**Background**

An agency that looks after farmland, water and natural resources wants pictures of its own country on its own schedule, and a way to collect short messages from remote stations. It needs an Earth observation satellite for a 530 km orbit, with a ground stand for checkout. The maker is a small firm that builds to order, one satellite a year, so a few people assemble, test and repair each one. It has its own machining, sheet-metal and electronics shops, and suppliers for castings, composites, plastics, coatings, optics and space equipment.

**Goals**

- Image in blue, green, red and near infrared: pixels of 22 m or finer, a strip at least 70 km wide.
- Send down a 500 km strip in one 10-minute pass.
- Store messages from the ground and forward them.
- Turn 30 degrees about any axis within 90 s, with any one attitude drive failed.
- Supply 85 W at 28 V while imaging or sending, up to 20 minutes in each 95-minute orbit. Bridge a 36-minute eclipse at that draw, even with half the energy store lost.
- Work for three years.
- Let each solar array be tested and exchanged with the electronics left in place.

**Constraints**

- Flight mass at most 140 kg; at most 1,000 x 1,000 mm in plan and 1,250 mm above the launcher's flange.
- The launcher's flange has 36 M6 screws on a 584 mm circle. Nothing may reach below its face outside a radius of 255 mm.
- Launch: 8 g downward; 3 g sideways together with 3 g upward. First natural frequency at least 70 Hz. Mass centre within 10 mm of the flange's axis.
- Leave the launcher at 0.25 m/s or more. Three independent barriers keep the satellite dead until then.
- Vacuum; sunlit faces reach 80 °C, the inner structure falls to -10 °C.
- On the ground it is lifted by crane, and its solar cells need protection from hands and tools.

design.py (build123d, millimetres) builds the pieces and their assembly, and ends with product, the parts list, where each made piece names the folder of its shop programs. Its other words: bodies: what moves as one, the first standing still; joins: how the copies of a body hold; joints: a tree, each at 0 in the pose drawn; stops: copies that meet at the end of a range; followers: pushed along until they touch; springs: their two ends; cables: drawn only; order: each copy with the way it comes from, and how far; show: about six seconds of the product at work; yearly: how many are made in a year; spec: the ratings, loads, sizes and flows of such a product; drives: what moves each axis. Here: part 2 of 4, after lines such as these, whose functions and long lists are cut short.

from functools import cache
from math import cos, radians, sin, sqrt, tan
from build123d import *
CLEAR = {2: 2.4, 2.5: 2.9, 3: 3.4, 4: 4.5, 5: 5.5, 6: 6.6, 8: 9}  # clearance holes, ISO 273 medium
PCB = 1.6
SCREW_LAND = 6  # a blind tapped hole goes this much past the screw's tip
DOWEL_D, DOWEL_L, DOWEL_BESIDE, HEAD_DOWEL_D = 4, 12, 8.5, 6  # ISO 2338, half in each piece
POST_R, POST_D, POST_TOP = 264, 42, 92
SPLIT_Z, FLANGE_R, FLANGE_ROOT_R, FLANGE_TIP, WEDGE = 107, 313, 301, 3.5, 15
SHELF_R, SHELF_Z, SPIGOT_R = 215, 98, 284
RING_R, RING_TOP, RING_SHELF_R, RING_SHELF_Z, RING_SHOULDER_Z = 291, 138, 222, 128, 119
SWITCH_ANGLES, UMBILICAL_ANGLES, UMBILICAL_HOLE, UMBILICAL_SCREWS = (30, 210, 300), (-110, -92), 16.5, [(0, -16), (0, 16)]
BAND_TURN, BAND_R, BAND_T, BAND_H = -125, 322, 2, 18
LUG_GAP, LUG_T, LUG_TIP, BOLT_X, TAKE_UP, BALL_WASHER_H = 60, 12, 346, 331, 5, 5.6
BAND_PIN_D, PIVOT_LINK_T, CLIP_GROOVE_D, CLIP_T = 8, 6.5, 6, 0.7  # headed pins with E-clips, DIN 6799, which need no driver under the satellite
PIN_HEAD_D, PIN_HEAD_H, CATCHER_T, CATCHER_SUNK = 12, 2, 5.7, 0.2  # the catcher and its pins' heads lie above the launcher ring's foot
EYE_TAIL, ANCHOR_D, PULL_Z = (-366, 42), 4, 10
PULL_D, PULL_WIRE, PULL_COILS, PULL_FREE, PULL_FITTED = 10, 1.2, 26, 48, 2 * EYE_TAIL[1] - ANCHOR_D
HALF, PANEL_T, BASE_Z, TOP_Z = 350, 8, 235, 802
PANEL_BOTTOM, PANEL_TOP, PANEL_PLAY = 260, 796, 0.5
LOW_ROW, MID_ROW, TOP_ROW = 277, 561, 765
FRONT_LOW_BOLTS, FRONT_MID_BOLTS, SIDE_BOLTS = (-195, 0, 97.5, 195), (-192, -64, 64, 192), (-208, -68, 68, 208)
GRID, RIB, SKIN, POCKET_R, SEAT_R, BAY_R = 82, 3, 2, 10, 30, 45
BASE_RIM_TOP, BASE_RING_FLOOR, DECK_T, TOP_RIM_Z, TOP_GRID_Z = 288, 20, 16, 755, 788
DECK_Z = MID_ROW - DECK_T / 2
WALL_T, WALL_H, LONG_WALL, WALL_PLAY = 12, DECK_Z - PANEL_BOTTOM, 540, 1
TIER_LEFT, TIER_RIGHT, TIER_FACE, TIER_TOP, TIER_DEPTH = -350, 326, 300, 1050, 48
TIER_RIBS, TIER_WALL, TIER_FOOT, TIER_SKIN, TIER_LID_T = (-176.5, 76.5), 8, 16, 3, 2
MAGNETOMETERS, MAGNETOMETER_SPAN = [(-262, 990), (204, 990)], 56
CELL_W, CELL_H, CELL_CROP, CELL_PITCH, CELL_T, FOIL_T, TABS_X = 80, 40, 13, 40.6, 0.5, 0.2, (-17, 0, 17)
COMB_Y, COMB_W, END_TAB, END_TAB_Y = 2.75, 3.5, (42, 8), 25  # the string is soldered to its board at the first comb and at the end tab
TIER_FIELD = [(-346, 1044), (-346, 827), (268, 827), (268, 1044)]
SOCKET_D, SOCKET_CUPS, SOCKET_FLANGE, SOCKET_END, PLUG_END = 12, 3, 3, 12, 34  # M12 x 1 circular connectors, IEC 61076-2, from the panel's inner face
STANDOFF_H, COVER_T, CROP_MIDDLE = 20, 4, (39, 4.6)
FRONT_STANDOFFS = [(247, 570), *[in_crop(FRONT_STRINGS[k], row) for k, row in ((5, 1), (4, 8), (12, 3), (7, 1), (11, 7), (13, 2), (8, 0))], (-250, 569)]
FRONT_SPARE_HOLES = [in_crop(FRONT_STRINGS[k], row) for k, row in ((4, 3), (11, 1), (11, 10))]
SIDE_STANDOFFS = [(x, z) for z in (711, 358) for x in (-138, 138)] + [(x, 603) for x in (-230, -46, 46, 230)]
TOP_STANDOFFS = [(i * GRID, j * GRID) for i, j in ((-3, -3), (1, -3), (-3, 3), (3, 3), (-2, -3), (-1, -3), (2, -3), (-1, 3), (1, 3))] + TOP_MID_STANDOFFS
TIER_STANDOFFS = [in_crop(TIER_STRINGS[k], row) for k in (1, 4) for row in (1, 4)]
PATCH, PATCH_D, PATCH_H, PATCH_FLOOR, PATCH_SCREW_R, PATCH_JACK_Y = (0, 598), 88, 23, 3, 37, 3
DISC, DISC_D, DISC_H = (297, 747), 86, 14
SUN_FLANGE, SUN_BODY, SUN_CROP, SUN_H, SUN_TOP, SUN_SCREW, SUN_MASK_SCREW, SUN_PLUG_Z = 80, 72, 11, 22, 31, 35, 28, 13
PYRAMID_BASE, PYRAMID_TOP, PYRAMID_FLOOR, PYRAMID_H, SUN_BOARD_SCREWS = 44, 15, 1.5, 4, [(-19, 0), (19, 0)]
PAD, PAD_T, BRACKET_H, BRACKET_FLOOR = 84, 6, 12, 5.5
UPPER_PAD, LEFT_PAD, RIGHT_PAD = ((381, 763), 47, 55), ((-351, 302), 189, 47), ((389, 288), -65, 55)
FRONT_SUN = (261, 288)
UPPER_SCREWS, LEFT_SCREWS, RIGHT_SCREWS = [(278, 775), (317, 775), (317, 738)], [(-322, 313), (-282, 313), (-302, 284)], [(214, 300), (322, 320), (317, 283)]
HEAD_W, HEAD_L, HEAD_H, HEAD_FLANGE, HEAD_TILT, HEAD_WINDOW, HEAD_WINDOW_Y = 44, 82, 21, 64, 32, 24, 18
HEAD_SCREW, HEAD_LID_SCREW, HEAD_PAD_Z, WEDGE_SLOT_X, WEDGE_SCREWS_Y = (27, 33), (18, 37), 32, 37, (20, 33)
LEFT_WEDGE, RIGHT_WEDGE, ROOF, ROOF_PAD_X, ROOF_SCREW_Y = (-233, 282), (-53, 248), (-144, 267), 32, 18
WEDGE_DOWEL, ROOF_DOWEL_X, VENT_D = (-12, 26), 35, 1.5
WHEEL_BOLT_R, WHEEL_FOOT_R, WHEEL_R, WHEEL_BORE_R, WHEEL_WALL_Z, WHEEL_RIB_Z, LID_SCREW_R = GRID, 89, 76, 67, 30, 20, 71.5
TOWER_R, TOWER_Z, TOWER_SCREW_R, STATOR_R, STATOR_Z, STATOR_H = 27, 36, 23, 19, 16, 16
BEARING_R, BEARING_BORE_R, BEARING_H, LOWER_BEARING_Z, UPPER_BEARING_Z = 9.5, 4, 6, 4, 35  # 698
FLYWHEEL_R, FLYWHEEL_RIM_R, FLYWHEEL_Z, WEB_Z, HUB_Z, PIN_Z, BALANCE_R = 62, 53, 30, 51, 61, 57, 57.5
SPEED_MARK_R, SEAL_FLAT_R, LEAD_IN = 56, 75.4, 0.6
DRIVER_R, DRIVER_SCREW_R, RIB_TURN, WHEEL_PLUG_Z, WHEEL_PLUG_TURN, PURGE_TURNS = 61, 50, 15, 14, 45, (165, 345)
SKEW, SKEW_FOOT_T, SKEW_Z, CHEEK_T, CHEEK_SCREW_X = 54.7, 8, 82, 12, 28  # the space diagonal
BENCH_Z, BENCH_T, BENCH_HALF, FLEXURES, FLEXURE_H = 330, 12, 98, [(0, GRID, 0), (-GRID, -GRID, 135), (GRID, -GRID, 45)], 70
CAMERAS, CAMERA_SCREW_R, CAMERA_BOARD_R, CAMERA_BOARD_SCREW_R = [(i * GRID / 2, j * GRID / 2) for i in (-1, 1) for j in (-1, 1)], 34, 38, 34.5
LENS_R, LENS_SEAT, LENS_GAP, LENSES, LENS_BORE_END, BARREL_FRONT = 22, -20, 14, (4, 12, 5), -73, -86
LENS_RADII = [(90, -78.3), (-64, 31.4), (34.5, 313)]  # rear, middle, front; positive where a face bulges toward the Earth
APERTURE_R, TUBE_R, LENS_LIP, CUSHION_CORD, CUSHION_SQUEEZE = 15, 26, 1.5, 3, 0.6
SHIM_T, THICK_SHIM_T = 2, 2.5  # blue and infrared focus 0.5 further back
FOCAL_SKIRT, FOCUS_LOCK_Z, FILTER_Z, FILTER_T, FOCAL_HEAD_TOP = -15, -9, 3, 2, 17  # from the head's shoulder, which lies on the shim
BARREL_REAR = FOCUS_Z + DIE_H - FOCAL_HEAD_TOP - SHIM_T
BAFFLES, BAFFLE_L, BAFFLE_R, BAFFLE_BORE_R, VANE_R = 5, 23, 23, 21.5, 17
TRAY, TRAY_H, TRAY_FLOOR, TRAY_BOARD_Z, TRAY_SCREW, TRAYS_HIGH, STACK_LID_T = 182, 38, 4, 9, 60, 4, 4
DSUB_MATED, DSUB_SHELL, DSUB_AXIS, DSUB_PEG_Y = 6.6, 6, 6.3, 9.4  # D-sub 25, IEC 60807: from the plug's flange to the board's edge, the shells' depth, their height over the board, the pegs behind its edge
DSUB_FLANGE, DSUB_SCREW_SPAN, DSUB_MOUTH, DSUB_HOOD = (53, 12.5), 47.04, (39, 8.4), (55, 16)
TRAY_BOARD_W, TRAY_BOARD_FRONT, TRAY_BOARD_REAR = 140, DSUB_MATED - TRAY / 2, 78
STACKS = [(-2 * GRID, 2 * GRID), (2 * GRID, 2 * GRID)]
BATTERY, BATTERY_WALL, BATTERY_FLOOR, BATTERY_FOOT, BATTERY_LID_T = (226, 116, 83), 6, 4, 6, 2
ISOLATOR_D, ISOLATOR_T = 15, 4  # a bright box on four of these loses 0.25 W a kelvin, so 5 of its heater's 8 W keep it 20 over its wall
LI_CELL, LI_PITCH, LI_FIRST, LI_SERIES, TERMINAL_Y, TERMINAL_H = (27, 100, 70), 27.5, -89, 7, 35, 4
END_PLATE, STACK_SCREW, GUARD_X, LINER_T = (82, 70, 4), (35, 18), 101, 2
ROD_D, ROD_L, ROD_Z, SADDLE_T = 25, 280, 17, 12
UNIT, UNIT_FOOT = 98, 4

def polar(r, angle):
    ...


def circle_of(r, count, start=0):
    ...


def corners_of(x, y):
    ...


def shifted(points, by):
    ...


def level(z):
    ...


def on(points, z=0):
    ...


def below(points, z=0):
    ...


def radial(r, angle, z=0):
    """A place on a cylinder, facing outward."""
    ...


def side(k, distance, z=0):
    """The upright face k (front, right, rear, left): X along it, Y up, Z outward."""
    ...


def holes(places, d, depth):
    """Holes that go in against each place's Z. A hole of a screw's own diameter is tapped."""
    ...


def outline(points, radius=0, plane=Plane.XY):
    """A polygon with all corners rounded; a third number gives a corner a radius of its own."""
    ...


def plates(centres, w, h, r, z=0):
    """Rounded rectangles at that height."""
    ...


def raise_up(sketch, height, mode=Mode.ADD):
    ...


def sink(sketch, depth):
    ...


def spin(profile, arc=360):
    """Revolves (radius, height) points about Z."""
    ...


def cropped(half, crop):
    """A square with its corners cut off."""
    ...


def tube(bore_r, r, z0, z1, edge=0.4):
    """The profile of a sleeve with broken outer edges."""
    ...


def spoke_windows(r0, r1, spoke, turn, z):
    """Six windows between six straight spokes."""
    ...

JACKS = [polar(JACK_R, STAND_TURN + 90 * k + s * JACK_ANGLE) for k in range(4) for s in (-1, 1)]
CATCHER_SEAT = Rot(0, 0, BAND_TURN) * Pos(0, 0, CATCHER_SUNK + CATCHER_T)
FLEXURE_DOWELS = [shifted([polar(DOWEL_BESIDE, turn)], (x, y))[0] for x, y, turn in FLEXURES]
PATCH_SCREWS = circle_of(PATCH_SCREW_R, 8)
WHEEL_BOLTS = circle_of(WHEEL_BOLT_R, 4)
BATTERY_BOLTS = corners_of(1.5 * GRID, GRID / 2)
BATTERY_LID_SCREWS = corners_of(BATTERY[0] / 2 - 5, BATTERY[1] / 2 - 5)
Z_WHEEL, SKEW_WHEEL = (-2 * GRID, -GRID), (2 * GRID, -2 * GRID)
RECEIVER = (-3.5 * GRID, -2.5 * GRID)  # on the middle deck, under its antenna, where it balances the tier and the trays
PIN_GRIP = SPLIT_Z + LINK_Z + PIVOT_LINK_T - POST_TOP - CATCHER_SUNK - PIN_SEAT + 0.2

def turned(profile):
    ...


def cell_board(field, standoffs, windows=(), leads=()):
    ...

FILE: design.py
@cache
def make_tier_cell_board():
    return cell_board(TIER_FIELD, TIER_STANDOFFS)


@cache
def cell_string(count):
    w = CELL_W / 2
    rows = [(0, -k * CELL_PITCH) for k in range(count)]
    with BuildPart() as string:
        with BuildSketch(level(FOIL_T)):
            with Locations(*rows):
                Polygon((-w, -CELL_H), (w, -CELL_H), (w, -CELL_CROP), (w - CELL_CROP, 0), (CELL_CROP - w, 0), (-w, -CELL_CROP), align=None)
            Rectangle(24, (count - 1) * CELL_PITCH + 10, align=(Align.CENTER, Align.MAX))
            with Locations(*[(x, y - 0.7) for _, y in rows for x in TABS_X]):
                Rectangle(8, 2.6, mode=Mode.SUBTRACT)
        extrude(amount=CELL_T)
    return string.part


def end_tab(count):
    return 0, -(count - 1) * CELL_PITCH - END_TAB_Y


@cache
def string_tabs(count):
    """A silver comb for each cell, with its bypass diode in the corner, from its front to the back of the cell before it. The first is the string's minus."""
    w, low, high = CELL_W / 2, COMB_Y - COMB_W / 2, COMB_Y + COMB_W / 2
    with BuildSketch() as comb:
        Polygon((-24, low), (w - CELL_CROP + 0.3, low), (w - CELL_CROP + 0.3, 0), (w, 0.3 - CELL_CROP), (w, high), (-24, high), align=None)
        with Locations(*[(x, high) for x in TABS_X]):
            Rectangle(8, high + 2, align=(Align.CENTER, Align.MAX))
    with BuildPart() as tabs:
        with BuildSketch():
            with Locations(*[(0, -k * CELL_PITCH) for k in range(count)]):
                add(comb.sketch)
        extrude(amount=FOIL_T)
    return tabs.part


@cache
def plus_tab():
    """Behind a string's last cell: its plus"""
    with BuildPart() as tab:
        with BuildSketch():
            Rectangle(*END_TAB)
        extrude(amount=FOIL_T)
    return tab.part


def clear_cover(edge, standoffs, openings=()):
    with BuildPart() as cover:
        raise_up(outline(edge, 4), COVER_T)
        holes(on(standoffs, COVER_T), CLEAR[6], COVER_T)
        for opening in openings:
            raise_up(opening, COVER_T, Mode.SUBTRACT)
    return cover.part


@cache
def make_front_cover():
    edge = [(-338, 797), (-338, 340), (-92, 340), (-92, 304), (198, 304), (198, 338), (344, 338), (344, 716), (260, 716), (260, 797)]
    bolts = plates([(x, MID_ROW) for x in FRONT_MID_BOLTS], 21, 21, 10)
    return clear_cover(edge, FRONT_STANDOFFS + FRONT_SPARE_HOLES, [plates([PATCH], 100, 100, 10), bolts])


@cache
def make_side_cover():
    edge = [(-325, 275), (245, 275), (245, 358), (370, 358), (370, 700), (245, 700), (245, 800), (-250, 800), (-250, 690), (-325, 690)]
    return clear_cover(edge, SIDE_STANDOFFS, [plates([(x, z) for x in SIDE_BOLTS for z in (MID_ROW, TOP_ROW)], 24, 24, 11.5)])


@cache
def make_top_cover():
    return clear_cover([(-326, -345), (270, -345), (270, -305), (190, -305), (190, -190), (320, -190), (320, 268), (-326, 268)], TOP_STANDOFFS)


@cache
def make_tier_cover():
    return clear_cover([(-346, 834), (290, 834), (290, TIER_TOP), (-346, TIER_TOP)], TIER_STANDOFFS)


PATCH_CUP = [(6.5, 0), (PATCH_D / 2 - 0.5, 0), (PATCH_D / 2, 0.5), (PATCH_D / 2, PATCH_H - 0.4), (PATCH_D / 2 - 0.4, PATCH_H), (42, PATCH_H), (42, PATCH_H - 2), (32, PATCH_H - 2), (32, PATCH_FLOOR), (6.5, PATCH_FLOOR)]


@cache
def make_patch_cup():
    with BuildPart() as cup:
        spin(PATCH_CUP)
        holes(on(PATCH_SCREWS, PATCH_H - 2), CLEAR[3], PATCH_H)
    return cup.part


def round_board(r, screws, bore_r=0):
    with BuildPart() as board:
        with BuildSketch():
            Circle(r)
            if bore_r:
                Circle(bore_r, mode=Mode.SUBTRACT)
        extrude(amount=PCB)
        holes(on(screws, PCB), 3.2, PCB)
    return board.part


PATCH_BOARD_R = 41.8


@cache
def make_patch_board():
    return round_board(PATCH_BOARD_R, PATCH_SCREWS)


# ---------------------------------------------------------------- sun sensors and two-window heads


def pad_point(pad, out, along):
    """A point of a bracket's plan, from the middle of the pad's near edge."""
    (x, y), lean, _ = pad
    return x + polar(out, lean)[0] + polar(along, lean + 90)[0], y + polar(out, lean)[1] + polar(along, lean + 90)[1]


def pad_seat(pad):
    """The middle of the pad, Z outward, Y along its near edge."""
    (x, y), lean, fold = pad
    return Pos(x, y, BRACKET_H) * Rot(0, 0, lean) * Rot(0, fold, 0) * Pos(PAD / 2, 0, 0)


def pad_rim(pad):
    reach = PAD * cos(radians(pad[2])) + 2
    return [(*pad_point(pad, reach, s * PAD / 2), 0) for s in (-1, 1)]


def sun_bracket(pad, plan, recess, screws, seat=None):
    """A pocketed plate on the front panel with a pad folded back round the corner."""
    (x, y), lean, fold = pad
    c, s = cos(radians(fold)), sin(radians(fold))
    section = [(-300, 0), ((BRACKET_H * c - PAD_T) / s, 0), (PAD * c - PAD_T * s, BRACKET_H - PAD * s - PAD_T * c), (PAD * c, BRACKET_H - PAD * s), (0, BRACKET_H), (-300, BRACKET_H)]
    with BuildPart() as bracket:
        raise_up(outline(plan, 2, level(-PAD)), PAD + BRACKET_H)
        extrude(outline(section, plane=Plane((x, y, 0), x_dir=polar(1, lean), z_dir=polar(1, lean - 90))), amount=300, both=True, mode=Mode.INTERSECT)
        sink(outline(recess, 4.5, level(BRACKET_H)), BRACKET_H - BRACKET_FLOOR)
        holes(on(screws, BRACKET_FLOOR), CLEAR[4], BRACKET_FLOOR)
        holes([pad_seat(pad) * p for p in on(corners_of(SUN_SCREW, SUN_SCREW))], 3, PAD_T + 3)
        if seat:
            sink(plates([seat], SUN_FLANGE + 4, 2 * SUN_FLANGE, 1, BRACKET_H), BRACKET_H - BRACKET_FLOOR)
            holes(on(shifted(corners_of(SUN_SCREW, SUN_SCREW), seat), BRACKET_FLOOR), 3, BRACKET_FLOOR)
    return bracket.part


@cache
def make_upper_bracket():
    p = lambda out, along: pad_point(UPPER_PAD, out, along)
    plan = [(267, 797), (267, 727), p(-10, -PAD / 2), *pad_rim(UPPER_PAD), (*p(7, PAD / 2), 9)]
    return sun_bracket(UPPER_PAD, plan, [(270, 794), (270, 730), p(-7, -41), p(-7, 52)], UPPER_SCREWS)


@cache
def make_left_bracket():
    p = lambda out, along: pad_point(LEFT_PAD, out, along)
    plan = [(-265, 257), (-265, 324), (*p(-9, -21), 8.5), p(-9, -PAD / 2), *pad_rim(LEFT_PAD), (*p(0, PAD / 2), 9)]
    return sun_bracket(LEFT_PAD, plan, [(-268, 260), (-268, 321), p(-9, -18), p(-9, 40)], LEFT_SCREWS)


@cache
def make_right_bracket():
    p = lambda out, along: pad_point(RIGHT_PAD, out, along)
    plan = [(205, 331), (205, 262), (217, 245), (298, 245), (311, 266, 9), (*p(4.5, -PAD / 2), 9), *pad_rim(RIGHT_PAD), p(-6, PAD / 2), (352, 331)]
    return sun_bracket(RIGHT_PAD, plan, [(208, 328), (208, 265), p(-7, -53), p(-7, 33), (351, 328)], RIGHT_SCREWS, FRONT_SUN)


SUN_MASK_SCREWS, SUN_MASK_SEAT_D = corners_of(SUN_MASK_SCREW, SUN_MASK_SCREW)[::2], 5.3  # counterbores for M2.5 cap screws, from behind
SUN_BOARD, SUN_BOARD_R, SUN_BOARD_Z, SUN_HEADER_Y, DIODE_LANDS = 52, 12, 8, -20, [(x, 19.5) for x in (0, 16, 8, -16, -8)]


@cache
def make_sun_housing():
    with BuildPart() as housing:
        raise_up(plates([(0, 0)], SUN_FLANGE, SUN_FLANGE, 4), 3)
        raise_up(outline(cropped(SUN_BODY / 2, SUN_CROP), plane=level(3)), SUN_H - 3)
        sink(plates([(0, 0)], 60, 60, 16, SUN_H), SUN_H - 2)
        with Locations(*on(SUN_BOARD_SCREWS, 2)):
            Cylinder(3.5, SUN_BOARD_Z - 2, align=(Align.CENTER, Align.CENTER, Align.MIN))
        holes(on(SUN_BOARD_SCREWS, SUN_BOARD_Z), 3, SUN_BOARD_Z)
        holes(on(corners_of(SUN_SCREW, SUN_SCREW), 3), CLEAR[3], 3)
        holes(on(SUN_MASK_SCREWS, SUN_H), CLEAR[2.5], SUN_H)
        holes(below(SUN_MASK_SCREWS), SUN_MASK_SEAT_D, 6)
        holes([side(0, SUN_BODY / 2, SUN_PLUG_Z)], 8, 7)
        holes([side(k, SUN_BODY / 2, SUN_PLUG_Z) * Pos(12, 0) for k in (1, 3)], VENT_D, 7)
    return housing.part


PYRAMID_RUN = (PYRAMID_BASE - PYRAMID_TOP) / 2
PYRAMID_SLOPE = Vector(PYRAMID_RUN, PYRAMID_H).get_angle(Vector(1, 0))
DIODE_SEATS = [Pos(0, 0, PYRAMID_FLOOR + PYRAMID_H)] + [
    Rot(0, 0, 90 * k) * Pos((PYRAMID_TOP + PYRAMID_RUN) / 2, 0, PYRAMID_FLOOR + PYRAMID_H / 2) * Rot(0, PYRAMID_SLOPE, 0) for k in range(4)]
GLASS, GLASS_R, GLASS_T, DIODE_WAY_D = 61, 13.5, 1, 3.2


@cache
def make_sun_mask():
    """The black face: five photodiodes on a low pyramid, under glass. The room under the glass is vented through the housing."""
    height = SUN_TOP - SUN_H
    with BuildPart() as mask:
        raise_up(outline(cropped(SUN_BODY / 2 + 1, SUN_CROP)), height)
        sink(plates([(0, 0)], GLASS, GLASS, GLASS_R, height), GLASS_T)
        sink(plates([(0, 0)], GLASS - 3, GLASS - 3, GLASS_R - 1.5, height), height - PYRAMID_FLOOR)
        loft([outline(corners_of(size / 2, size / 2), plane=level(z)) for size, z in ((PYRAMID_BASE, PYRAMID_FLOOR), (PYRAMID_TOP, PYRAMID_FLOOR + PYRAMID_H))], ruled=True)
        holes(below([tuple(seat.position)[:2] for seat in DIODE_SEATS]), DIODE_WAY_D, height - 2)
        holes(below(SUN_MASK_SCREWS), 2.5, 6.5)
        holes(below([(0, s * (PYRAMID_BASE + GLASS - 3) / 4) for s in (-1, 1)]), VENT_D, PYRAMID_FLOOR)
    return mask.part


@cache
def make_sun_board():
    with BuildPart() as board:
        raise_up(plates([(0, 0)], SUN_BOARD, SUN_BOARD, SUN_BOARD_R), PCB)
        holes(on(SUN_BOARD_SCREWS, PCB), 3.2, PCB)
    return board.part


HEAD_WINDOWS = [(0, -HEAD_WINDOW_Y), (0, HEAD_WINDOW_Y)]
HEAD_LID_SCREWS = corners_of(HEAD_LID_SCREW[0], HEAD_WINDOW_Y) + [(0, s * HEAD_LID_SCREW[1]) for s in (-1, 1)]
HEAD_LID_T, HEAD_PLUG_Z, HEAD_GLASS, LID_SINK_D = 2, 9, 28, 4.6
HEAD_BAY, HEAD_FLOOR, HEAD_BOARD, HEAD_BOARD_Z, HEAD_BOARD_SCREWS, HEAD_HEADER = (30, 66), 3, (28, 56), 10, [(0, -9), (0, 9)], (9.5, 0)


@cache
def make_head_housing():
    with BuildPart() as housing:
        raise_up(plates([(0, 0)], HEAD_W, HEAD_L, 3), HEAD_H)
        with BuildSketch() as foot:
            RectangleRounded(HEAD_FLANGE, HEAD_L, 3)
            with Locations((-HEAD_FLANGE / 2, 0), (HEAD_FLANGE / 2, 0)):
                RectangleRounded(HEAD_FLANGE - HEAD_W - 2, 48, 5.5, mode=Mode.SUBTRACT)
        extrude(amount=3)
        sink(plates([(0, 0)], *HEAD_BAY, 3.5, HEAD_H), HEAD_H - HEAD_FLOOR)
        with Locations(*on(HEAD_BOARD_SCREWS, HEAD_FLOOR)):
            Cylinder(3.5, HEAD_BOARD_Z - HEAD_FLOOR, align=(Align.CENTER, Align.CENTER, Align.MIN))
        holes(on(HEAD_BOARD_SCREWS, HEAD_BOARD_Z), 3, HEAD_BOARD_Z)
        holes(on(corners_of(*HEAD_SCREW), 3), CLEAR[3], 3)
        holes(on(HEAD_LID_SCREWS, HEAD_H), 2, 6.5)
        holes([side(0, HEAD_L / 2, HEAD_PLUG_Z)], 8, 10)
    return housing.part


@cache
def make_head_lid():
    with BuildPart() as lid:
        raise_up(plates([(0, 0)], HEAD_W, HEAD_L, 3), HEAD_LID_T)
        raise_up(plates(HEAD_WINDOWS, HEAD_WINDOW, HEAD_WINDOW, 2), HEAD_LID_T, Mode.SUBTRACT)
        holes([Pos(0, 0, HEAD_LID_T)], VENT_D, HEAD_LID_T)
        with Locations(*on(HEAD_LID_SCREWS, HEAD_LID_T)):
            CounterSinkHole(CLEAR[2] / 2, LID_SINK_D / 2, counter_sink_angle=90)
    return lid.part


@cache
def make_head_board():
    with BuildPart() as board:
        raise_up(plates([(0, 0)], *HEAD_BOARD, 2), PCB)
        holes(on(HEAD_BOARD_SCREWS, PCB), 3.2, PCB)
    return board.part


HEAD_RUN, HEAD_RISE = polar(HEAD_FLANGE / 2, HEAD_TILT)
WEDGE_SEAT = Pos(0, 0, HEAD_PAD_Z) * Rot(0, -HEAD_TILT, 0)
ROOF_SEATS = [Rot(0, 0, turn) * Pos(-ROOF_PAD_X, 0, 0) * WEDGE_SEAT for turn in (0, 180)]


def head_seat(seat):
    """A lightening pocket and four tapped holes."""
    extrude(seat * plates([(0, 0)], HEAD_FLANGE - 8, 46, 5.5), amount=-10, mode=Mode.SUBTRACT)
    holes([seat * p for p in on(corners_of(*HEAD_SCREW))], 3, 5 + SCREW_LAND - 1)


@cache
def make_head_wedge():
    back, top = WEDGE_SLOT_X + 10, HEAD_PAD_Z + HEAD_RISE
    with BuildPart() as wedge:
        extrude(outline([(-HEAD_RUN, 0), (back, 0), (back, top), (HEAD_RUN, top), (-HEAD_RUN, HEAD_PAD_Z - HEAD_RISE)], plane=Plane.XZ), amount=HEAD_L / 2 + 1, both=True)
        head_seat(WEDGE_SEAT)
        sink(plates([(WEDGE_SLOT_X, 0)], 13, HEAD_L - 4, 6.4, top), top - 5)
        holes(on([(WEDGE_SLOT_X, s * y) for s in (-1, 1) for y in WEDGE_SCREWS_Y], 5), CLEAR[4], 5)
        holes(below([(WEDGE_DOWEL[0], s * WEDGE_DOWEL[1]) for s in (-1, 1)]), HEAD_DOWEL_D, DOWEL_L / 2 + 2)
    return wedge.part


@cache
def make_head_roof():
    top = HEAD_PAD_Z + HEAD_RISE
    half = [(ROOF_PAD_X + HEAD_RUN, 0), (ROOF_PAD_X + HEAD_RUN, HEAD_PAD_Z - HEAD_RISE), (ROOF_PAD_X - HEAD_RUN, top)]
    screws = [(0, -ROOF_SCREW_Y), (0, ROOF_SCREW_Y)]
    with BuildPart() as roof:
        extrude(outline(half + [(-x, z) for x, z in half[::-1]], plane=Plane.XZ), amount=HEAD_L / 2, both=True)
        for seat in ROOF_SEATS:
            head_seat(seat)
        holes(on(screws, top), CLEAR[4], top)
        holes(on(screws, top), 7.5, top - 25)
        holes(below([(ROOF_DOWEL_X, 0)]), HEAD_DOWEL_D, DOWEL_L / 2 + 2)
    return roof.part


# ---------------------------------------------------------------- reaction wheel

LID_SCREWS = circle_of(LID_SCREW_R, 6, RIB_TURN)
TOWER_SCREWS = circle_of(TOWER_SCREW_R, 6, 30)
DRIVER_SCREWS = circle_of(DRIVER_SCREW_R, 3, RIB_TURN)
DRIVER_PLUG_R, LEAD_NOTCH_R, MOTOR_PLUG, HALL_PLUG = 39, 49.5, (40, -3), (35, 14)
DRIVER_BORE_R, LID_SPIGOT_Z, SEAL_Z = TOWER_R + 2, 23, 26
SPRING_Z, SHAFT_STEP_Z = UPPER_BEARING_Z + BEARING_H, HUB_Z - 2
WHEEL_MOUTHS = [(WHEEL_BORE_R, WHEEL_WALL_Z), (STATOR_R, TOWER_Z), (BEARING_R, 12)]  # for the seal, the stator and the lower bearing
WHEEL_LID = [(64, LID_SPIGOT_Z), (66.4, LID_SPIGOT_Z), (66.95, 24), (66.95, SEAL_Z - 1), (65.8, SEAL_Z - 1), (65.8, SEAL_Z + 1), (66.95, SEAL_Z + 1), (66.95, WHEEL_WALL_Z),
             (WHEEL_R, WHEEL_WALL_Z), (WHEEL_R, 33), (66.5, 33), (66.5, 59), (13, 74.5), (0, 74.5), (0, 72), (12.5, 72), (64, 57)]
MOTOR_COVER = [(BEARING_R + 0.01, 33), (18.5, 33), (STATOR_R - 0.02, 33.5), (STATOR_R - 0.02, TOWER_Z), (TOWER_R, TOWER_Z), (TOWER_R, 40), (15, 40), (15, 48.5), (14.5, 49),
               (11, 49), (11, 42), (BEARING_R + 0.01, 42)]
SEAT_Z, PRELOAD_Z, ROTOR_PLAY = SPRING_Z + 1, SPRING_Z + 2, 0.05
PRELOAD_RING = [(6.5, PRELOAD_Z), (9.3, PRELOAD_Z), (9.3, 44), (11, 44), (11, 49), (6.5, 49)]
SPRING_SEAT = [(6.25, SPRING_Z + 0.3), (8.2, SPRING_Z + 0.3), (8.2, SPRING_Z), (9.4, SPRING_Z), (9.4, SEAT_Z), (7.3, SEAT_Z), (7.3, PRELOAD_Z - ROTOR_PLAY), (6.25, PRELOAD_Z - ROTOR_PLAY)]
WHEEL_SHAFT = [(0, LOWER_BEARING_Z), (3.7, LOWER_BEARING_Z), (4.003, 4.3), (4.003, 10), (5, 10), (5, UPPER_BEARING_Z), (4.003, UPPER_BEARING_Z), (4.003, SPRING_Z),
               (3.98, SPRING_Z), (3.98, SHAFT_STEP_Z), (3, SHAFT_STEP_Z), (3, 68.4), (2.4, 69), (0, 69)]
HUB_SPACER = tube(4.1, 5.5, SPRING_Z, WEB_Z, 0.2)
FLYWHEEL = [(FLYWHEEL_RIM_R, FLYWHEEL_Z), (FLYWHEEL_R - 0.5, FLYWHEEL_Z), (FLYWHEEL_R, FLYWHEEL_Z + 0.5), (FLYWHEEL_R, 53.5), (FLYWHEEL_R - 0.5, 54), (9, 54), (9, HUB_Z - 0.5), (8.5, HUB_Z),
            (4, HUB_Z), (4, WEB_Z), (FLYWHEEL_RIM_R, WEB_Z)]


@cache
def make_wheel_base():
    with BuildPart() as base:
        spin([(0, 0), (WHEEL_FOOT_R, 0), (WHEEL_FOOT_R, 6), (WHEEL_R, 6), (WHEEL_R, WHEEL_WALL_Z), (WHEEL_BORE_R, WHEEL_WALL_Z), (WHEEL_BORE_R, WHEEL_RIB_Z),
              (TOWER_R, WHEEL_RIB_Z), (TOWER_R, TOWER_Z), (0, TOWER_Z)])
        sink(spoke_windows(TOWER_R + 1, WHEEL_BORE_R - 1, 8, RIB_TURN, WHEEL_RIB_Z), WHEEL_RIB_Z - 3)
        for r, floor in ((STATOR_R, STATOR_Z), (STATOR_R - 2, 12), (BEARING_R, LOWER_BEARING_Z), (7.5, 2.5)):
            holes([Pos(0, 0, TOWER_Z)], 2 * r, TOWER_Z - floor)
        for r, z in WHEEL_MOUTHS:
            revolve(outline([(r - 0.1, z), (r + LEAD_IN, z), (r - 0.1, z - (LEAD_IN + 0.1) / tan(radians(30)))], plane=Plane.XZ), Axis.Z, mode=Mode.SUBTRACT)
        sink(plates([(TOWER_SCREW_R, 0)], 16, 7, 1, TOWER_Z), 12)  # way for the motor's leads
        for angle in (WHEEL_PLUG_TURN, *PURGE_TURNS):  # flats for the plugs' O-rings
            sink(Rot(0, 0, angle) * plates([(SEAL_FLAT_R + 3, 0)], 6, 30, 1, WHEEL_WALL_Z), WHEEL_WALL_Z - 6)
        holes(on(WHEEL_BOLTS, 6), CLEAR[5], 6)
        holes(on(LID_SCREWS, WHEEL_WALL_Z) + on(TOWER_SCREWS, TOWER_Z) + on(DRIVER_SCREWS, WHEEL_RIB_Z), 3, 5 + SCREW_LAND)
        holes([radial(WHEEL_R, WHEEL_PLUG_TURN, WHEEL_PLUG_Z)], 10, 11)
        holes([radial(WHEEL_R, a, WHEEL_PLUG_Z) for a in PURGE_TURNS], 5, 11)
    return base.part


@cache
def make_wheel_lid():
    with BuildPart() as lid:
        spin(WHEEL_LID)
        holes(on(LID_SCREWS, 33), CLEAR[3], 3)
    return lid.part


@cache
def make_motor_cover():
    with BuildPart() as cover:
        spin(MOTOR_COVER)
        holes(on(TOWER_SCREWS, 40), CLEAR[3], 4)
    return cover.part


@cache
def make_preload_ring():
    with BuildPart() as ring:
        spin(PRELOAD_RING)
        holes(on(circle_of(8.4, 2), 49), 1.5, 2.5)  # for a pin spanner
    return ring.part


@cache
def make_spring_seat():
    """Lies on the upper outer ring. The spring holds the rotor to 10 g; beyond that the lip stops it on the preload ring, which is screwed home and eased by a twentieth of a turn."""
    return turned(SPRING_SEAT)


@cache
def make_wheel_shaft():
    with BuildPart() as shaft:
        spin(WHEEL_SHAFT)
        holes([radial(5, 0, PIN_Z)], 2, 10)
    return shaft.part


@cache
def make_hub_spacer():
    return turned(HUB_SPACER)


@cache
def make_flywheel():
    with BuildPart() as wheel:
        spin(FLYWHEEL)
        sink(spoke_windows(22, FLYWHEEL_RIM_R - 2, 9, 0, 54), 3)
        holes(on(circle_of(BALANCE_R, 24), 54), 3, 8)
        holes(below(circle_of(SPEED_MARK_R, 24), FLYWHEEL_Z), 4.2, 3)  # the marks that the speed sensors count
        holes([radial(10, 0, PIN_Z)], 2, 20)
    return wheel.part

@cache
def make_driver_board():
    """It drops over the supply lead, which rises through the notch to a socket on top."""
    with BuildPart() as board:
        add(round_board(DRIVER_R, DRIVER_SCREWS, DRIVER_BORE_R))
        with BuildSketch():
            with PolarLocations(DRIVER_R, 1, WHEEL_PLUG_TURN):
                SlotCenterToCenter(2 * (DRIVER_R - LEAD_NOTCH_R), 5)
        extrude(amount=PCB, mode=Mode.SUBTRACT)
    return board.part


SKEW_SEAT = Pos(0, 0, SKEW_Z) * Rot(0, SKEW, 0)
CHEEK_Y = WHEEL_BOLT_R / sqrt(2)
CHEEK_SCREWS = [Rot(0, 0, -45) * p for p in below(corners_of(CHEEK_SCREW_X, CHEEK_Y))]


@cache
def make_skew_foot():
    with BuildPart() as foot:
        raise_up(plates([(0, 0)], TRAY, TRAY, 9), SKEW_FOOT_T)
        holes(on(corners_of(GRID, GRID), SKEW_FOOT_T), CLEAR[5], SKEW_FOOT_T)
        holes([Pos(0, 0, SKEW_FOOT_T)], 84, SKEW_FOOT_T)
        with Locations(*CHEEK_SCREWS):
            CounterSinkHole(CLEAR[5] / 2, 5.7, counter_sink_angle=90)
    return foot.part


@cache
def make_skew_cheek():
    run, rise = polar(CHEEK_Y + 9, SKEW)
    with BuildPart() as cheek:
        extrude(outline([(-run - 12, 0), (run, 0), (run, SKEW_Z - rise), (-run, SKEW_Z + rise), (-run - 12, SKEW_Z + rise)], plane=Plane.XZ), amount=CHEEK_T / 2, both=True)
        holes([side(0, CHEEK_T / 2) * Pos(-16, 50)], 44, CHEEK_T)
        holes([SKEW_SEAT * p for p in on([(-CHEEK_Y, 0), (CHEEK_Y, 0)])], 5, 8 + SCREW_LAND)
        holes(below([(-CHEEK_SCREW_X, 0), (CHEEK_SCREW_X, 0)]), 5, 8 + SCREW_LAND)
    return cheek.part


# ---------------------------------------------------------------- cameras

CAMERA_SCREWS = circle_of(CAMERA_SCREW_R, 3, 90)
CAMERA_SEATS = [Pos(x, y) * Rot(0, 0, 180 if y < 0 else 0) for x, y in CAMERAS]  # the focus locks face outward: the cameras are focused and lined up on their bench, before it goes in
CAMERA_BOARD_SCREWS = circle_of(CAMERA_BOARD_SCREW_R, 3, 90)
DETECTOR_PLUG_Y = -24
LENS_FRONT = LENS_SEAT - sum(LENSES) - 2 * LENS_GAP
LENS_CUSHION = CUSHION_CORD - CUSHION_SQUEEZE  # the O-ring lies in the lenses' bore, and the hood's shoulder sets its squeeze
HOOD_END, HOOD_NOSE_Z, HOOD_RELIEF_Z = LENS_FRONT - LENS_CUSHION, LENS_BORE_END - 1.7, BARREL_FRONT + 2
BAFFLE_Z = LENS_SEAT + LENS_LIP
BARREL = [(24, BARREL_FRONT), (27.5, BARREL_FRONT), (28, BARREL_FRONT + 0.5), (28, 0), (39, 0), (39, 6), (TUBE_R - 0.02, 6), (TUBE_R - 0.02, BARREL_REAR - 0.6),
          (TUBE_R - 0.62, BARREL_REAR), (BAFFLE_R + 0.3, BARREL_REAR), (BAFFLE_R, BARREL_REAR - 0.5), (BAFFLE_R, BAFFLE_Z), (20, BAFFLE_Z), (20, LENS_SEAT), (LENS_R, LENS_SEAT),
          (LENS_R, LENS_BORE_END + 0.5), (LENS_R + 0.5, LENS_BORE_END), (24, LENS_BORE_END)]  # M48 x 1 in front
HOOD = [(23, -125), (25.6, -125), (26, -124.6), (26, BARREL_FRONT), (23.2, BARREL_FRONT), (23.2, HOOD_RELIEF_Z), (24, HOOD_RELIEF_Z), (24, HOOD_NOSE_Z - 0.8), (23.2, HOOD_NOSE_Z),
        (LENS_R - 0.1, HOOD_NOSE_Z), (LENS_R - 0.1, HOOD_END), (19, HOOD_END), (19, HOOD_RELIEF_Z), (APERTURE_R, HOOD_RELIEF_Z), (APERTURE_R, BARREL_FRONT), (23, -90)]
BAFFLE_RING = [(BAFFLE_BORE_R, 0), *tube(0, BAFFLE_R - 0.05, 0, BAFFLE_L, 0.3)[1:-1], (VANE_R, BAFFLE_L), (VANE_R, BAFFLE_L - 0.2), (BAFFLE_BORE_R, BAFFLE_L - 2)]
LENS_SPACER = tube(20, LENS_R - 0.03, 0, LENS_GAP, 0.3)
FOCAL_HEAD = [(TUBE_R, FOCAL_SKIRT), (31.5, FOCAL_SKIRT), (32, FOCAL_SKIRT + 0.5), (32, 1), (CAMERA_BOARD_R, 1), (CAMERA_BOARD_R, FOCAL_HEAD_TOP), (31, FOCAL_HEAD_TOP), (31, FILTER_Z + FILTER_T),
              (LENS_R + 0.1, FILTER_Z + FILTER_T), (LENS_R + 0.1, FILTER_Z), (20, FILTER_Z), (20, 0), (TUBE_R, 0)]
FOCUS_LOCKS = [radial(TUBE_R + 5.98, angle, FOCUS_LOCK_Z) for angle in (45, 135)]


@cache
def make_camera_bench():
    with BuildPart() as bench:
        raise_up(plates([(0, 0)], 2 * BENCH_HALF, 2 * BENCH_HALF, 14), BENCH_T)
        holes(on(CAMERAS, BENCH_T), 56.3, BENCH_T)
        holes([seat * p for seat in CAMERA_SEATS for p in on(CAMERA_SCREWS, BENCH_T)], CLEAR[4], BENCH_T)
        holes(on(FLEXURE_DOWELS, BENCH_T), DOWEL_D, BENCH_T)
        holes(on([f[:2] for f in FLEXURES], BENCH_T), CLEAR[5], BENCH_T)
    return bench.part


@cache
def make_bench_flexure():
    """A blade that gives toward the bench's middle."""
    half = [(7, 0, 0), (7, 19, 0), (1.5, 19, 3.5), (1.5, FLEXURE_H - 19, 3.5), (7, FLEXURE_H - 19, 0), (7, FLEXURE_H, 0)]
    with BuildPart() as flexure:
        extrude(outline(half + [(-y, z, r) for y, z, r in half[::-1]], plane=Plane.YZ), amount=DOWEL_BESIDE + 4.5, both=True)
        holes([*below([(0, 0)]), Pos(0, 0, FLEXURE_H)], 5, 15)
        holes([*below([(DOWEL_BESIDE, 0)]), Pos(DOWEL_BESIDE, 0, FLEXURE_H)], DOWEL_D, DOWEL_L / 2 + 2)
    return flexure.part


@cache
def make_camera_barrel():
    with BuildPart() as barrel:
        spin(BARREL)
        holes(on(CAMERA_SCREWS, 6), 4, 6)
    return barrel.part


@cache
def make_camera_hood():
    return turned(HOOD)


@cache
def make_lens_spacer():
    return turned(LENS_SPACER)


@cache
def make_baffle_ring():
    """Its knife-edged vane keeps the lit wall before it out of the detector's sight; five leave under 2 % of glare."""
    return turned(BAFFLE_RING)


def focus_shim(thickness):
    """Cut to its band's focus, then lapped to the lenses as measured; a thinner or thicker one moves the detector 1.5 either way."""
    return turned([(20.5, 0), (TUBE_R - 0.3, 0), (TUBE_R - 0.3, thickness), (20.5, thickness)])


@cache
def make_focus_shim():
    return focus_shim(SHIM_T)


@cache
def make_thick_focus_shim():
    return focus_shim(THICK_SHIM_T)


@cache
def make_focal_head():
    """Slides on the barrel down to the shim, is turned until the detector's line lies across the track, and is locked by two set screws."""
    with BuildPart() as head:
        spin(FOCAL_HEAD)
        holes([lock * Pos(0, 0, 1) for lock in FOCUS_LOCKS], 4, 8)
        holes(on(CAMERA_BOARD_SCREWS, FOCAL_HEAD_TOP), 3, 5 + SCREW_LAND)
    return head.part


@cache
def make_detector_board():
    return round_board(CAMERA_BOARD_R, CAMERA_BOARD_SCREWS)


# ---------------------------------------------------------------- electronics, batteries and torquers

TRAY_SCREWS = corners_of(TRAY_SCREW, TRAY_SCREW)
TRAY_WINDOW, TRAY_WINDOW_Z, HOOD_L = (41, 11), TRAY_BOARD_Z + PCB + DSUB_AXIS, 25
PLUG_SCREWS = [(s * DSUB_SCREW_SPAN / 2, 0) for s in (-1, 1)]
SOCKET_PEGS = shifted(PLUG_SCREWS, (0, TRAY_BOARD_FRONT + DSUB_PEG_Y))


@cache
def make_tray():
    with BuildPart() as tray:
        raise_up(plates([(0, 0)], TRAY, TRAY, 9), TRAY_H)
        sink(plates([(0, 0)], TRAY - 8, TRAY - 8, 32, TRAY_H), TRAY_H - TRAY_FLOOR)
        with Locations(*on(TRAY_SCREWS, TRAY_FLOOR)):
            Cylinder(3.5, TRAY_BOARD_Z - TRAY_FLOOR, align=(Align.CENTER, Align.CENTER, Align.MIN))
        holes(on(TRAY_SCREWS, TRAY_BOARD_Z), 3, TRAY_BOARD_Z)
        holes(on(corners_of(GRID, GRID), TRAY_H), CLEAR[5], TRAY_H)
        extrude(side(0, TRAY / 2, TRAY_WINDOW_Z) * plates([(0, 0)], *TRAY_WINDOW, 3.2), amount=-5, mode=Mode.SUBTRACT)  # the cut-out of a D-sub 25, IEC 60807
        holes([side(0, TRAY / 2, TRAY_WINDOW_Z) * p for p in on(PLUG_SCREWS)], 3, 5)
    return tray.part


@cache
def make_stack_lid():
    with BuildPart() as lid:
        raise_up(plates([(0, 0)], TRAY, TRAY, 9), STACK_LID_T)
        holes(on(corners_of(GRID, GRID), STACK_LID_T), CLEAR[5], STACK_LID_T)
    return lid.part


def tray_board():
    """The socket on its front edge reaches through the tray's window, 5.8 into the plug's shell."""
    with BuildPart() as board:
        raise_up(plates([(0, (TRAY_BOARD_FRONT + TRAY_BOARD_REAR) / 2)], TRAY_BOARD_W, TRAY_BOARD_REAR - TRAY_BOARD_FRONT, 10), PCB)
        holes(on(TRAY_SCREWS + SOCKET_PEGS, PCB), 3.2, PCB)
    return board.part


@cache
def make_power_board():
    return tray_board()


@cache
def make_computer_board():
    return tray_board()


@cache
def make_memory_board():
    return tray_board()


BATTERY_PLUG_Z, CELL_LINK_T, TERMINAL_Z = 68, 0.5, BATTERY_FLOOR + LI_CELL[2] + TERMINAL_H
STACK_Z, STACK_END = BATTERY_FLOOR + LI_CELL[2] / 2, LI_FIRST + LI_SERIES * LI_PITCH - LI_CELL[0] / 2
END_PLATES_X = (BATTERY_WALL - BATTERY[0] / 2, STACK_END)


@cache
def make_battery_box():
    w, h, depth = BATTERY
    with BuildPart() as box:
        raise_up(plates([(0, 0)], 3 * GRID + 18, h, 6), BATTERY_FOOT)
        raise_up(plates([(0, 0)], w, h, 4, BATTERY_FOOT), depth - BATTERY_FOOT)
        sink(plates([(0, 0)], w - 2 * BATTERY_WALL, h - 2 * BATTERY_WALL, 11, depth), depth - BATTERY_FLOOR)
        holes(on(BATTERY_BOLTS, BATTERY_FOOT), CLEAR[5], BATTERY_FOOT)
        holes(on(BATTERY_LID_SCREWS, depth), 3, 6 + SCREW_LAND)
        holes([side(1, w / 2, BATTERY_PLUG_Z)], 16, BATTERY_WALL + 1)
        holes([side(1, w / 2, STACK_Z) * p for p in on(corners_of(*STACK_SCREW))], 5, BATTERY_WALL + 1)
    return box.part


@cache
def make_battery_lid():
    with BuildPart() as lid:
        raise_up(plates([(0, 0)], *BATTERY[:2], 4), BATTERY_LID_T)
        holes(on(BATTERY_LID_SCREWS, BATTERY_LID_T), CLEAR[3], BATTERY_LID_T)
    return lid.part


@cache
def make_lid_liner():
    """Keeps the lid off the terminals, and their screws from backing out."""
    with BuildPart() as liner:
        raise_up(plates([(0, 0)], BATTERY[0] - 2 * BATTERY_WALL - 2, BATTERY[1] - 2 * BATTERY_WALL - 2, 10), LINER_T)
    return liner.part


@cache
def make_end_plate():
    """Four set screws clamp the cells between two of these, so that their cans stay flat in vacuum; the far one is bonded to the box's wall."""
    with BuildPart() as plate:
        raise_up(plates([(0, 0)], *END_PLATE[:2], 3), END_PLATE[2])
    return plate.part


@cache
def make_cell_link():
    with BuildPart() as link:
        raise_up(plates([(0, 0)], LI_PITCH + 12, 14, 2), CELL_LINK_T)
        holes(on([(-LI_PITCH / 2, 0), (LI_PITCH / 2, 0)], CELL_LINK_T), CLEAR[4], CELL_LINK_T)
    return link.part


@cache
def make_cell_spacer():
    """A soft, self-adhesive sheet on each face of a cell: it insulates it and spreads the clamp's load"""
    with BuildPart() as spacer:
        raise_up(plates([(0, 0)], LI_CELL[1] - 6, LI_CELL[2] - 2, 3), LI_PITCH - LI_CELL[0])
    return spacer.part


@cache
def make_rod_saddle():
    """Its bore lies along X."""
    half = [(GRID / 2 + 7, 0, 0), (GRID / 2 + 7, 6, 0), (17, 6, 6), (17, 2 * ROD_Z, 12)]
    with BuildPart() as saddle:
        extrude(outline(half + [(-y, z, r) for y, z, r in half[::-1]], plane=Plane.YZ), amount=SADDLE_T / 2, both=True)
        holes([radial(SADDLE_T / 2, 0, ROD_Z)], ROD_D + 0.2, SADDLE_T)
        holes(on([(0, -GRID / 2), (0, GRID / 2)], 6), CLEAR[5], 6)
    return saddle.part


# ---------------------------------------------------------------- bought parts

CAP_HEAD = {2: (3.8, 1.5), 2.5: (4.5, 2), 3: (5.5, 2.5), 4: (7, 3), 5: (8.5, 4), 6: (10, 5), 8: (13, 6)}  # diameter, key
NUT = {6: (10, 5.2), 8: (13, 6.8)}  # across flats, height


def hexagon(flats, z):
    with BuildSketch(level(z)) as sketch:
        RegularPolygon(flats / 2, 6, major_radius=False)
    return sketch.sketch


def shank(d, length):
    return [(0, -length), (0.38 * d, -length), (d / 2, 0.12 * d - length)]


@cache
def cap_screw(d, length):
    r, key = CAP_HEAD[d][0] / 2, CAP_HEAD[d][1]
    with BuildPart() as screw:
        spin([*shank(d, length), (d / 2, 0), (r, 0), (r, 0.9 * d), (r - 0.1 * d, d), (0, d)])
        sink(hexagon(key, d), 0.55 * d)
    return screw.part


@cache
def button_screw(d, length):
    r, h = 0.95 * d if d < 6 else 5.25, 0.55 * d
    with BuildPart() as screw:
        spin([*shank(d, length), (d / 2, 0), (r, 0), (r, 0.15 * h), (0.9 * r, 0.42 * h), (0.7 * r, 0.75 * h), (0.45 * r, h), (0, h)])
        sink(hexagon(0.62 * d, h), 0.6 * h)
    return screw.part


@cache
def sunk_screw(d, length):
    with BuildPart() as screw:
        spin([*shank(d, length), (d / 2, -0.62 * d), (1.12 * d, 0), (0, 0)])
        sink(hexagon(0.6 * d, 0), 0.4 * d)
    return screw.part


@cache
def hex_screw(d, length):
    with BuildPart() as screw:
        spin([*shank(d, length), (d / 2, 0), (0, 0)])
        raise_up(hexagon(NUT[d][0], 0), 2 * d / 3)
    return screw.part


@cache
def set_screw(d, length):
    with BuildPart() as screw:
        spin([*shank(d, length), (d / 2, 0), (0, 0)])
        sink(hexagon(d / 2, 0), 0.45 * d)
    return screw.part


@cache
def nut(d):
    with BuildPart() as piece:
        raise_up(hexagon(NUT[d][0], 0), NUT[d][1])
        holes([Pos(0, 0, NUT[d][1])], d, NUT[d][1])
    return piece.part


@cache
def lock_nut(d):
    flats, height = NUT[d]
    top = height + 0.3 * d
    with BuildPart() as piece:
        raise_up(hexagon(flats, 0), height)
        spin([(0, height), (0.47 * flats, height), (0.4 * flats, top), (0, top)])
        holes([Pos(0, 0, top)], d, top)
    return piece.part


@cache
def grommet(hole, length):
    """A flanged bush that keeps leads off a hole's edge"""
    r = hole / 2
    return turned([(r - 1.5, -length), (r - 0.05, -length), (r - 0.05, 0), (r + 2.5, 0), (r + 2.5, 1.5), (r - 1.5, 1.5)])


@cache
def sleeve(bore, d, z0, z1):
    return turned([(bore / 2, z0), (d / 2, z0), (d / 2, z1), (bore / 2, z1)])


@cache
def dowel(d, length):
    return turned(tube(0, d / 2, 0, length, d / 10))


@cache
def spring_anchor():
    r, head = ANCHOR_D / 2, PULL_Z + 6
    with BuildPart() as anchor:
        spin([*shank(ANCHOR_D, 10), (r, head), (r + 1.5, head), (r + 1.5, head + 1.5), (0, head + 1.5)])
        raise_up(hexagon(7, 0), 3)
    return anchor.part


@cache
def band_pin():
    r, groove_r, end = BAND_PIN_D / 2 - 0.02, CLIP_GROOVE_D / 2, -PIN_GRIP - CLIP_T - 0.05
    return turned([(0, end - 3), (r - 1, end - 3), (r, end - 1.3), (r, end), (groove_r, end), (groove_r, -PIN_GRIP), (r, -PIN_GRIP), (r, 0),
                   (PIN_HEAD_D / 2, 0), (PIN_HEAD_D / 2, PIN_HEAD_H), (0, PIN_HEAD_H)])


@cache
def e_clip():
    """Its mouth faces +X."""
    with BuildPart() as clip:
        with BuildSketch():
            Circle(CLIP_GROOVE_D)
            Circle(CLIP_GROOVE_D / 2, mode=Mode.SUBTRACT)
            Rectangle(CLIP_GROOVE_D, 5.3, align=(Align.MIN, Align.CENTER), mode=Mode.SUBTRACT)
        extrude(amount=CLIP_T)
    return clip.part


@cache
def release_bolt(body, stud):
    """One half of the bolt, from the plane where it parts."""
    return turned([(0, 0), (4.5, 0), (5.5, 1), (5.5, body), (4, body), (4, stud - 0.6), (3.4, stud), (0, stud)])


@cache
def bearing_ring(inner):
    race = [(5.75, 0), (5.75, 2), (6.75, 3), (5.75, 4), (5.75, BEARING_H)]
    r, edge = (BEARING_BORE_R, 0.3) if inner else (BEARING_R, -0.3)
    return turned([(x + (0 if inner else 0.02), z) for x, z in race] + [(r + edge, BEARING_H), (r, BEARING_H - 0.3), (r, 0.3), (r + edge, 0)])


@cache
def hex_spacer():
    with BuildPart() as spacer:
        spin([*shank(4, 7), (2, 0), (3.5, 0), (3.5, 2), (0, 2)])
        raise_up(hexagon(13, 2), STANDOFF_H - 2)
        holes([Pos(0, 0, STANDOFF_H)], 6, 12)
    return spacer.part


@cache
def bulkhead(thread, reach, d, height):
    """A round connector that screws into a wall."""
    return turned([(0, -reach), (thread / 2, -reach), (thread / 2, 0), (d / 2, 0), (d / 2, 0.3 * height), (0.42 * d, 0.3 * height), (0.42 * d, height), (0, height)])


@cache
def array_socket():
    """Screwed into a panel from behind, with its solder cups on the cells' side."""
    r, cups = SOCKET_D / 2, -PANEL_T - SOCKET_CUPS
    return turned([(0, cups), (3, cups), (3, -PANEL_T), (r, -PANEL_T), (r, 0), (8, 0), (8, SOCKET_FLANGE), (r, SOCKET_FLANGE), (r, SOCKET_END), (0, SOCKET_END)])


@cache
def array_plug():
    """Keyed, and held by its knurled nut; the contacts are left out"""
    r, mouth = SOCKET_D / 2, SOCKET_FLANGE + 1
    return turned([(0, SOCKET_END), (r, SOCKET_END), (r, mouth), (7.5, mouth), (7.5, SOCKET_END + 4), (6.5, SOCKET_END + 4), (6.5, PLUG_END - 3), (5.5, PLUG_END), (0, PLUG_END)])


@cache
def separation_switch():
    drop = RING_TOP - SHELF_Z
    return turned([(0, -drop), (2.5, -drop), (2.5, 6 - drop), (6, 6 - drop), (6, 0), (8.5, 0), (8.5, 16), (0, 16)])


def umbilical(profile):
    """A keyed connector on a two-hole flange."""
    with BuildPart() as half:
        raise_up(plates([(0, 0)], 24, 40, 6), 3)
        spin(profile)
        holes(on(UMBILICAL_SCREWS, 3), CLEAR[3], 3)
    return half.part


@cache
def umbilical_socket():
    return umbilical([(0, -14), (8, -14), (8, 0), (11, 0), (11, 20), (6.8, 20), (5.3, 18), (5.3, 10), (0, 10)])


@cache
def umbilical_plug():
    drop = RING_TOP - SHELF_Z - 12
    return umbilical([(0, -drop), (4, -drop), (5, 1.5 - drop), (5, -14), (8, -14), (8, 0), (10, 0), (10, 10), (0, 10)])


@cache
def disc_antenna():
    with BuildPart() as disc:
        Cylinder(DISC_D / 2, DISC_H, align=(Align.CENTER, Align.CENTER, Align.MIN))
        fillet(disc.edges().sort_by(Axis.Z)[-1], 7)
        Cylinder(6, 14, align=(Align.CENTER, Align.CENTER, Align.MAX))
    return disc.part


@cache
def whip():
    return turned([(0, -TIER_FOOT), (6, -TIER_FOOT), (6, 0), (9, 0), (9, 8), (4, 28), (1.5, 28), (1.5, 165), (2.5, 166), (2.5, 170), (0, 170)])


@cache
def block(w, h, t, r=1):
    with BuildPart() as piece:
        raise_up(plates([(0, 0)], w, h, r), t)
    return piece.part


@cache
def photodiode():
    with BuildPart() as diode:
        raise_up(plates([(0, 0)], 11.5, 11.5, 0.5), 1.4)
        sink(plates([(0, 0)], 7.5, 7.5, 0.5, 1.4), 0.8)
    return diode.part


@cache
def magnetometer():
    with BuildPart() as unit:
        raise_up(plates([(0, 0)], MAGNETOMETER_SPAN + 10, 30, 3), 3)
        raise_up(plates([(0, 0)], MAGNETOMETER_SPAN - 12, 30, 3, 3), 19)
        holes(on([(-MAGNETOMETER_SPAN / 2, 0), (MAGNETOMETER_SPAN / 2, 0)], 3), CLEAR[3], 3)
    return unit.part


@cache
def flight_unit(height):
    """A cased radio or gyro on four feet, with its socket on top."""
    with BuildPart() as unit:
        raise_up(plates([(0, 0)], UNIT, UNIT, 6), UNIT_FOOT)
        raise_up(outline(cropped(UNIT / 2 - 1, 23), plane=level(UNIT_FOOT)), height - UNIT_FOOT)
        raise_up(plates([(0, 0)], 34, 12, 3, height), 6)
        holes(on(corners_of(GRID / 2, GRID / 2), UNIT_FOOT), CLEAR[5], UNIT_FOOT)
    return unit.part


def d_shell(w, h, r):
    """A D-sub's outline, with its sides 10 degrees off square."""
    wide = w / 2 + r * (tan(radians(50)) - 1)
    narrow = wide - h * tan(radians(10))
    return outline([(-narrow, -h / 2), (narrow, -h / 2), (wide, h / 2), (-wide, h / 2)], r)


@cache
def tray_plug():
    """A D-sub 25 plug; two jackscrews pass through its hood and flange. The pins in its shell are left out"""
    with BuildPart() as plug:
        extrude(d_shell(DSUB_MOUTH[0] + 0.8, DSUB_MOUTH[1] + 0.8, 3), amount=DSUB_SHELL, dir=(0, 0, -1))
        sink(d_shell(*DSUB_MOUTH, 2.6), DSUB_SHELL)
        raise_up(plates([(0, 0)], *DSUB_FLANGE, 1), 1)
        raise_up(plates([(0, 0)], *DSUB_HOOD, 3, 1), HOOD_L - 1)
        holes(on(PLUG_SCREWS, HOOD_L), 3.2, HOOD_L)
    return plug.part


@cache
def lithium_cell():
    with BuildPart() as cell:
        raise_up(plates([(0, 0)], *LI_CELL[:2], 3), LI_CELL[2])
        raise_up(plates([(0, -TERMINAL_Y), (0, TERMINAL_Y)], 10, 14, 2, LI_CELL[2]), TERMINAL_H)
        holes(on([(0, -TERMINAL_Y), (0, TERMINAL_Y)], LI_CELL[2] + TERMINAL_H), 4, 8)
    return cell.part


@cache
def ring_terminal():
    """Its crimped barrel points along X."""
    with BuildPart() as lug:
        raise_up(plates([(5, 0)], 18, 8, 3.5), CELL_LINK_T)
        raise_up(plates([(11, 0)], 6, 4, 0.5, -3), 3)
        holes([Pos(0, 0, CELL_LINK_T)], 4.3, CELL_LINK_T)
    return lug.part


@cache
def cable_tie(d):
    with BuildPart() as tie:
        spin(tube(d / 2, d / 2 + 1.5, -2.4, 2.4))
        raise_up(plates([(d / 2 + 3.3, 0)], 6, 6, 1, -3.8), 7.6)
    return tie.part


@cache
def o_ring(bore, cord):
    with BuildPart() as ring:
        Torus((bore + cord) / 2, cord / 2)
    return ring.part


@cache
def lens(k):
    """A lens with spherical faces and flat lands."""
    rim, (front, back) = LENSES[k], (r * (1 - sqrt(1 - (19 / r) ** 2)) for r in (LENS_RADII[k][0], -LENS_RADII[k][1]))
    with BuildPart() as glass:
        with BuildSketch(Plane.XZ):
            with BuildLine():
                Polyline((19, 0), (LENS_R - 0.02, 0), (LENS_R - 0.02, rim), (19, rim))
                TangentArc((0, -front), (19, 0), tangent=(1, 0))
                TangentArc((0, rim + back), (19, rim), tangent=(1, 0))
                Line((0, -front), (0, rim + back))
            make_face()
        revolve(axis=Axis.Z)
    return glass.part


# ---------------------------------------------------------------- where each copy stands


def each_of(frames, places):
    return [frame * place for frame in frames for place in places]


def spot(frame, x=0, y=0, z=0):
    return [round(v, 3) for v in (frame * Pos(x, y, z)).position]


def way(frame, x=0, y=0, z=1):
    return [round(v, 5) for v in (frame * Pos(x, y, z)).position - frame.position]


def lying(strings):
    return [(count, Pos(x, z, PCB) * Rot(0, 0, 0 if up > 0 else 180)) for x, z, count, up in strings]


HERE, FLIP = Location(), Rot(180, 0, 0)
BAND = Rot(0, 0, BAND_TURN) * Pos(0, 0, SPLIT_Z)
LEVELLERS = [JACKS[k] for k in (0, 3, 4, 7)]
HALVES = [BAND, BAND * FLIP]
BOLT = each_of(HALVES, [Pos(BOLT_X, 0) * Rot(-90, 0, 0)])
PULL = BAND * Pos(EYE_TAIL[0], PULL_FITTED / 2, BAND_H / 2 + PULL_Z) * Rot(90, 0, 0)
CATCHER = Pos(0, 0, POST_TOP - CATCHER_T) * CATCHER_SEAT
FACES = [side(k, HALF) for k in range(4)]
FRONT, TIER, ROOFTOP = FACES[0], side(0, -TIER_FACE), Pos(0, 0, TOP_Z)
WALLS = [side(k, 2 * GRID + WALL_T / 2, PANEL_BOTTOM + WALL_H / 2) for k in range(4)]
DECK = Pos(0, 0, DECK_Z + DECK_T)
SKEW_FRAME = DECK * Pos(*SKEW_WHEEL, SKEW_FOOT_T) * Rot(0, 0, -45)
WHEELS = [WALLS[1] * Pos(-2 * GRID, GRID / 2), WALLS[0] * Pos(GRID / 2, GRID / 2) * Rot(0, 0, 90), DECK * Pos(*Z_WHEEL), SKEW_FRAME * SKEW_SEAT * Rot(0, 0, 135)]
RODS = [WALLS[2] * Pos(0, GRID), WALLS[3] * Pos(1.5 * GRID, GRID), WALLS[3] * Pos(-2.5 * GRID, 0) * Rot(0, 0, 90)]
SADDLES = each_of(RODS, on([(-1.5 * GRID, 0), (1.5 * GRID, 0)]))
BATTERIES = [WALLS[k] * Pos(1.5 * GRID, -GRID, ISOLATOR_T) for k in (1, 3)]
UNITS = {"Image transmitter": (WALLS[1] * Pos(GRID / 2, GRID), 60), "Navigation receiver": (DECK * Pos(*RECEIVER) * Rot(0, 0, 90), 30), "Gyro": (WALLS[0] * Pos(-GRID, -GRID), 70),
         "Command transceiver": (WALLS[2] * Pos(-GRID, -GRID), 50), "Message transceiver": (WALLS[2] * Pos(GRID, -GRID), 50)}
TRAYS = [DECK * Pos(*at, k * TRAY_H) for at in STACKS for k in range(TRAYS_HIGH)]
TRAY_PLUGS = each_of(TRAYS, [side(0, TRAY / 2, TRAY_WINDOW_Z)])
TRAY_BOARDS = ["Power board", "Power board", "Computer board", "Computer board", "Computer board", "Computer board", "Memory board", "Memory board"]
STACK_TOPS = [DECK * Pos(*at, TRAYS_HIGH * TRAY_H) for at in STACKS]
BENCH = Pos(0, 0, BENCH_Z + BENCH_T)
OPTICS = [BENCH * seat for seat in CAMERA_SEATS]
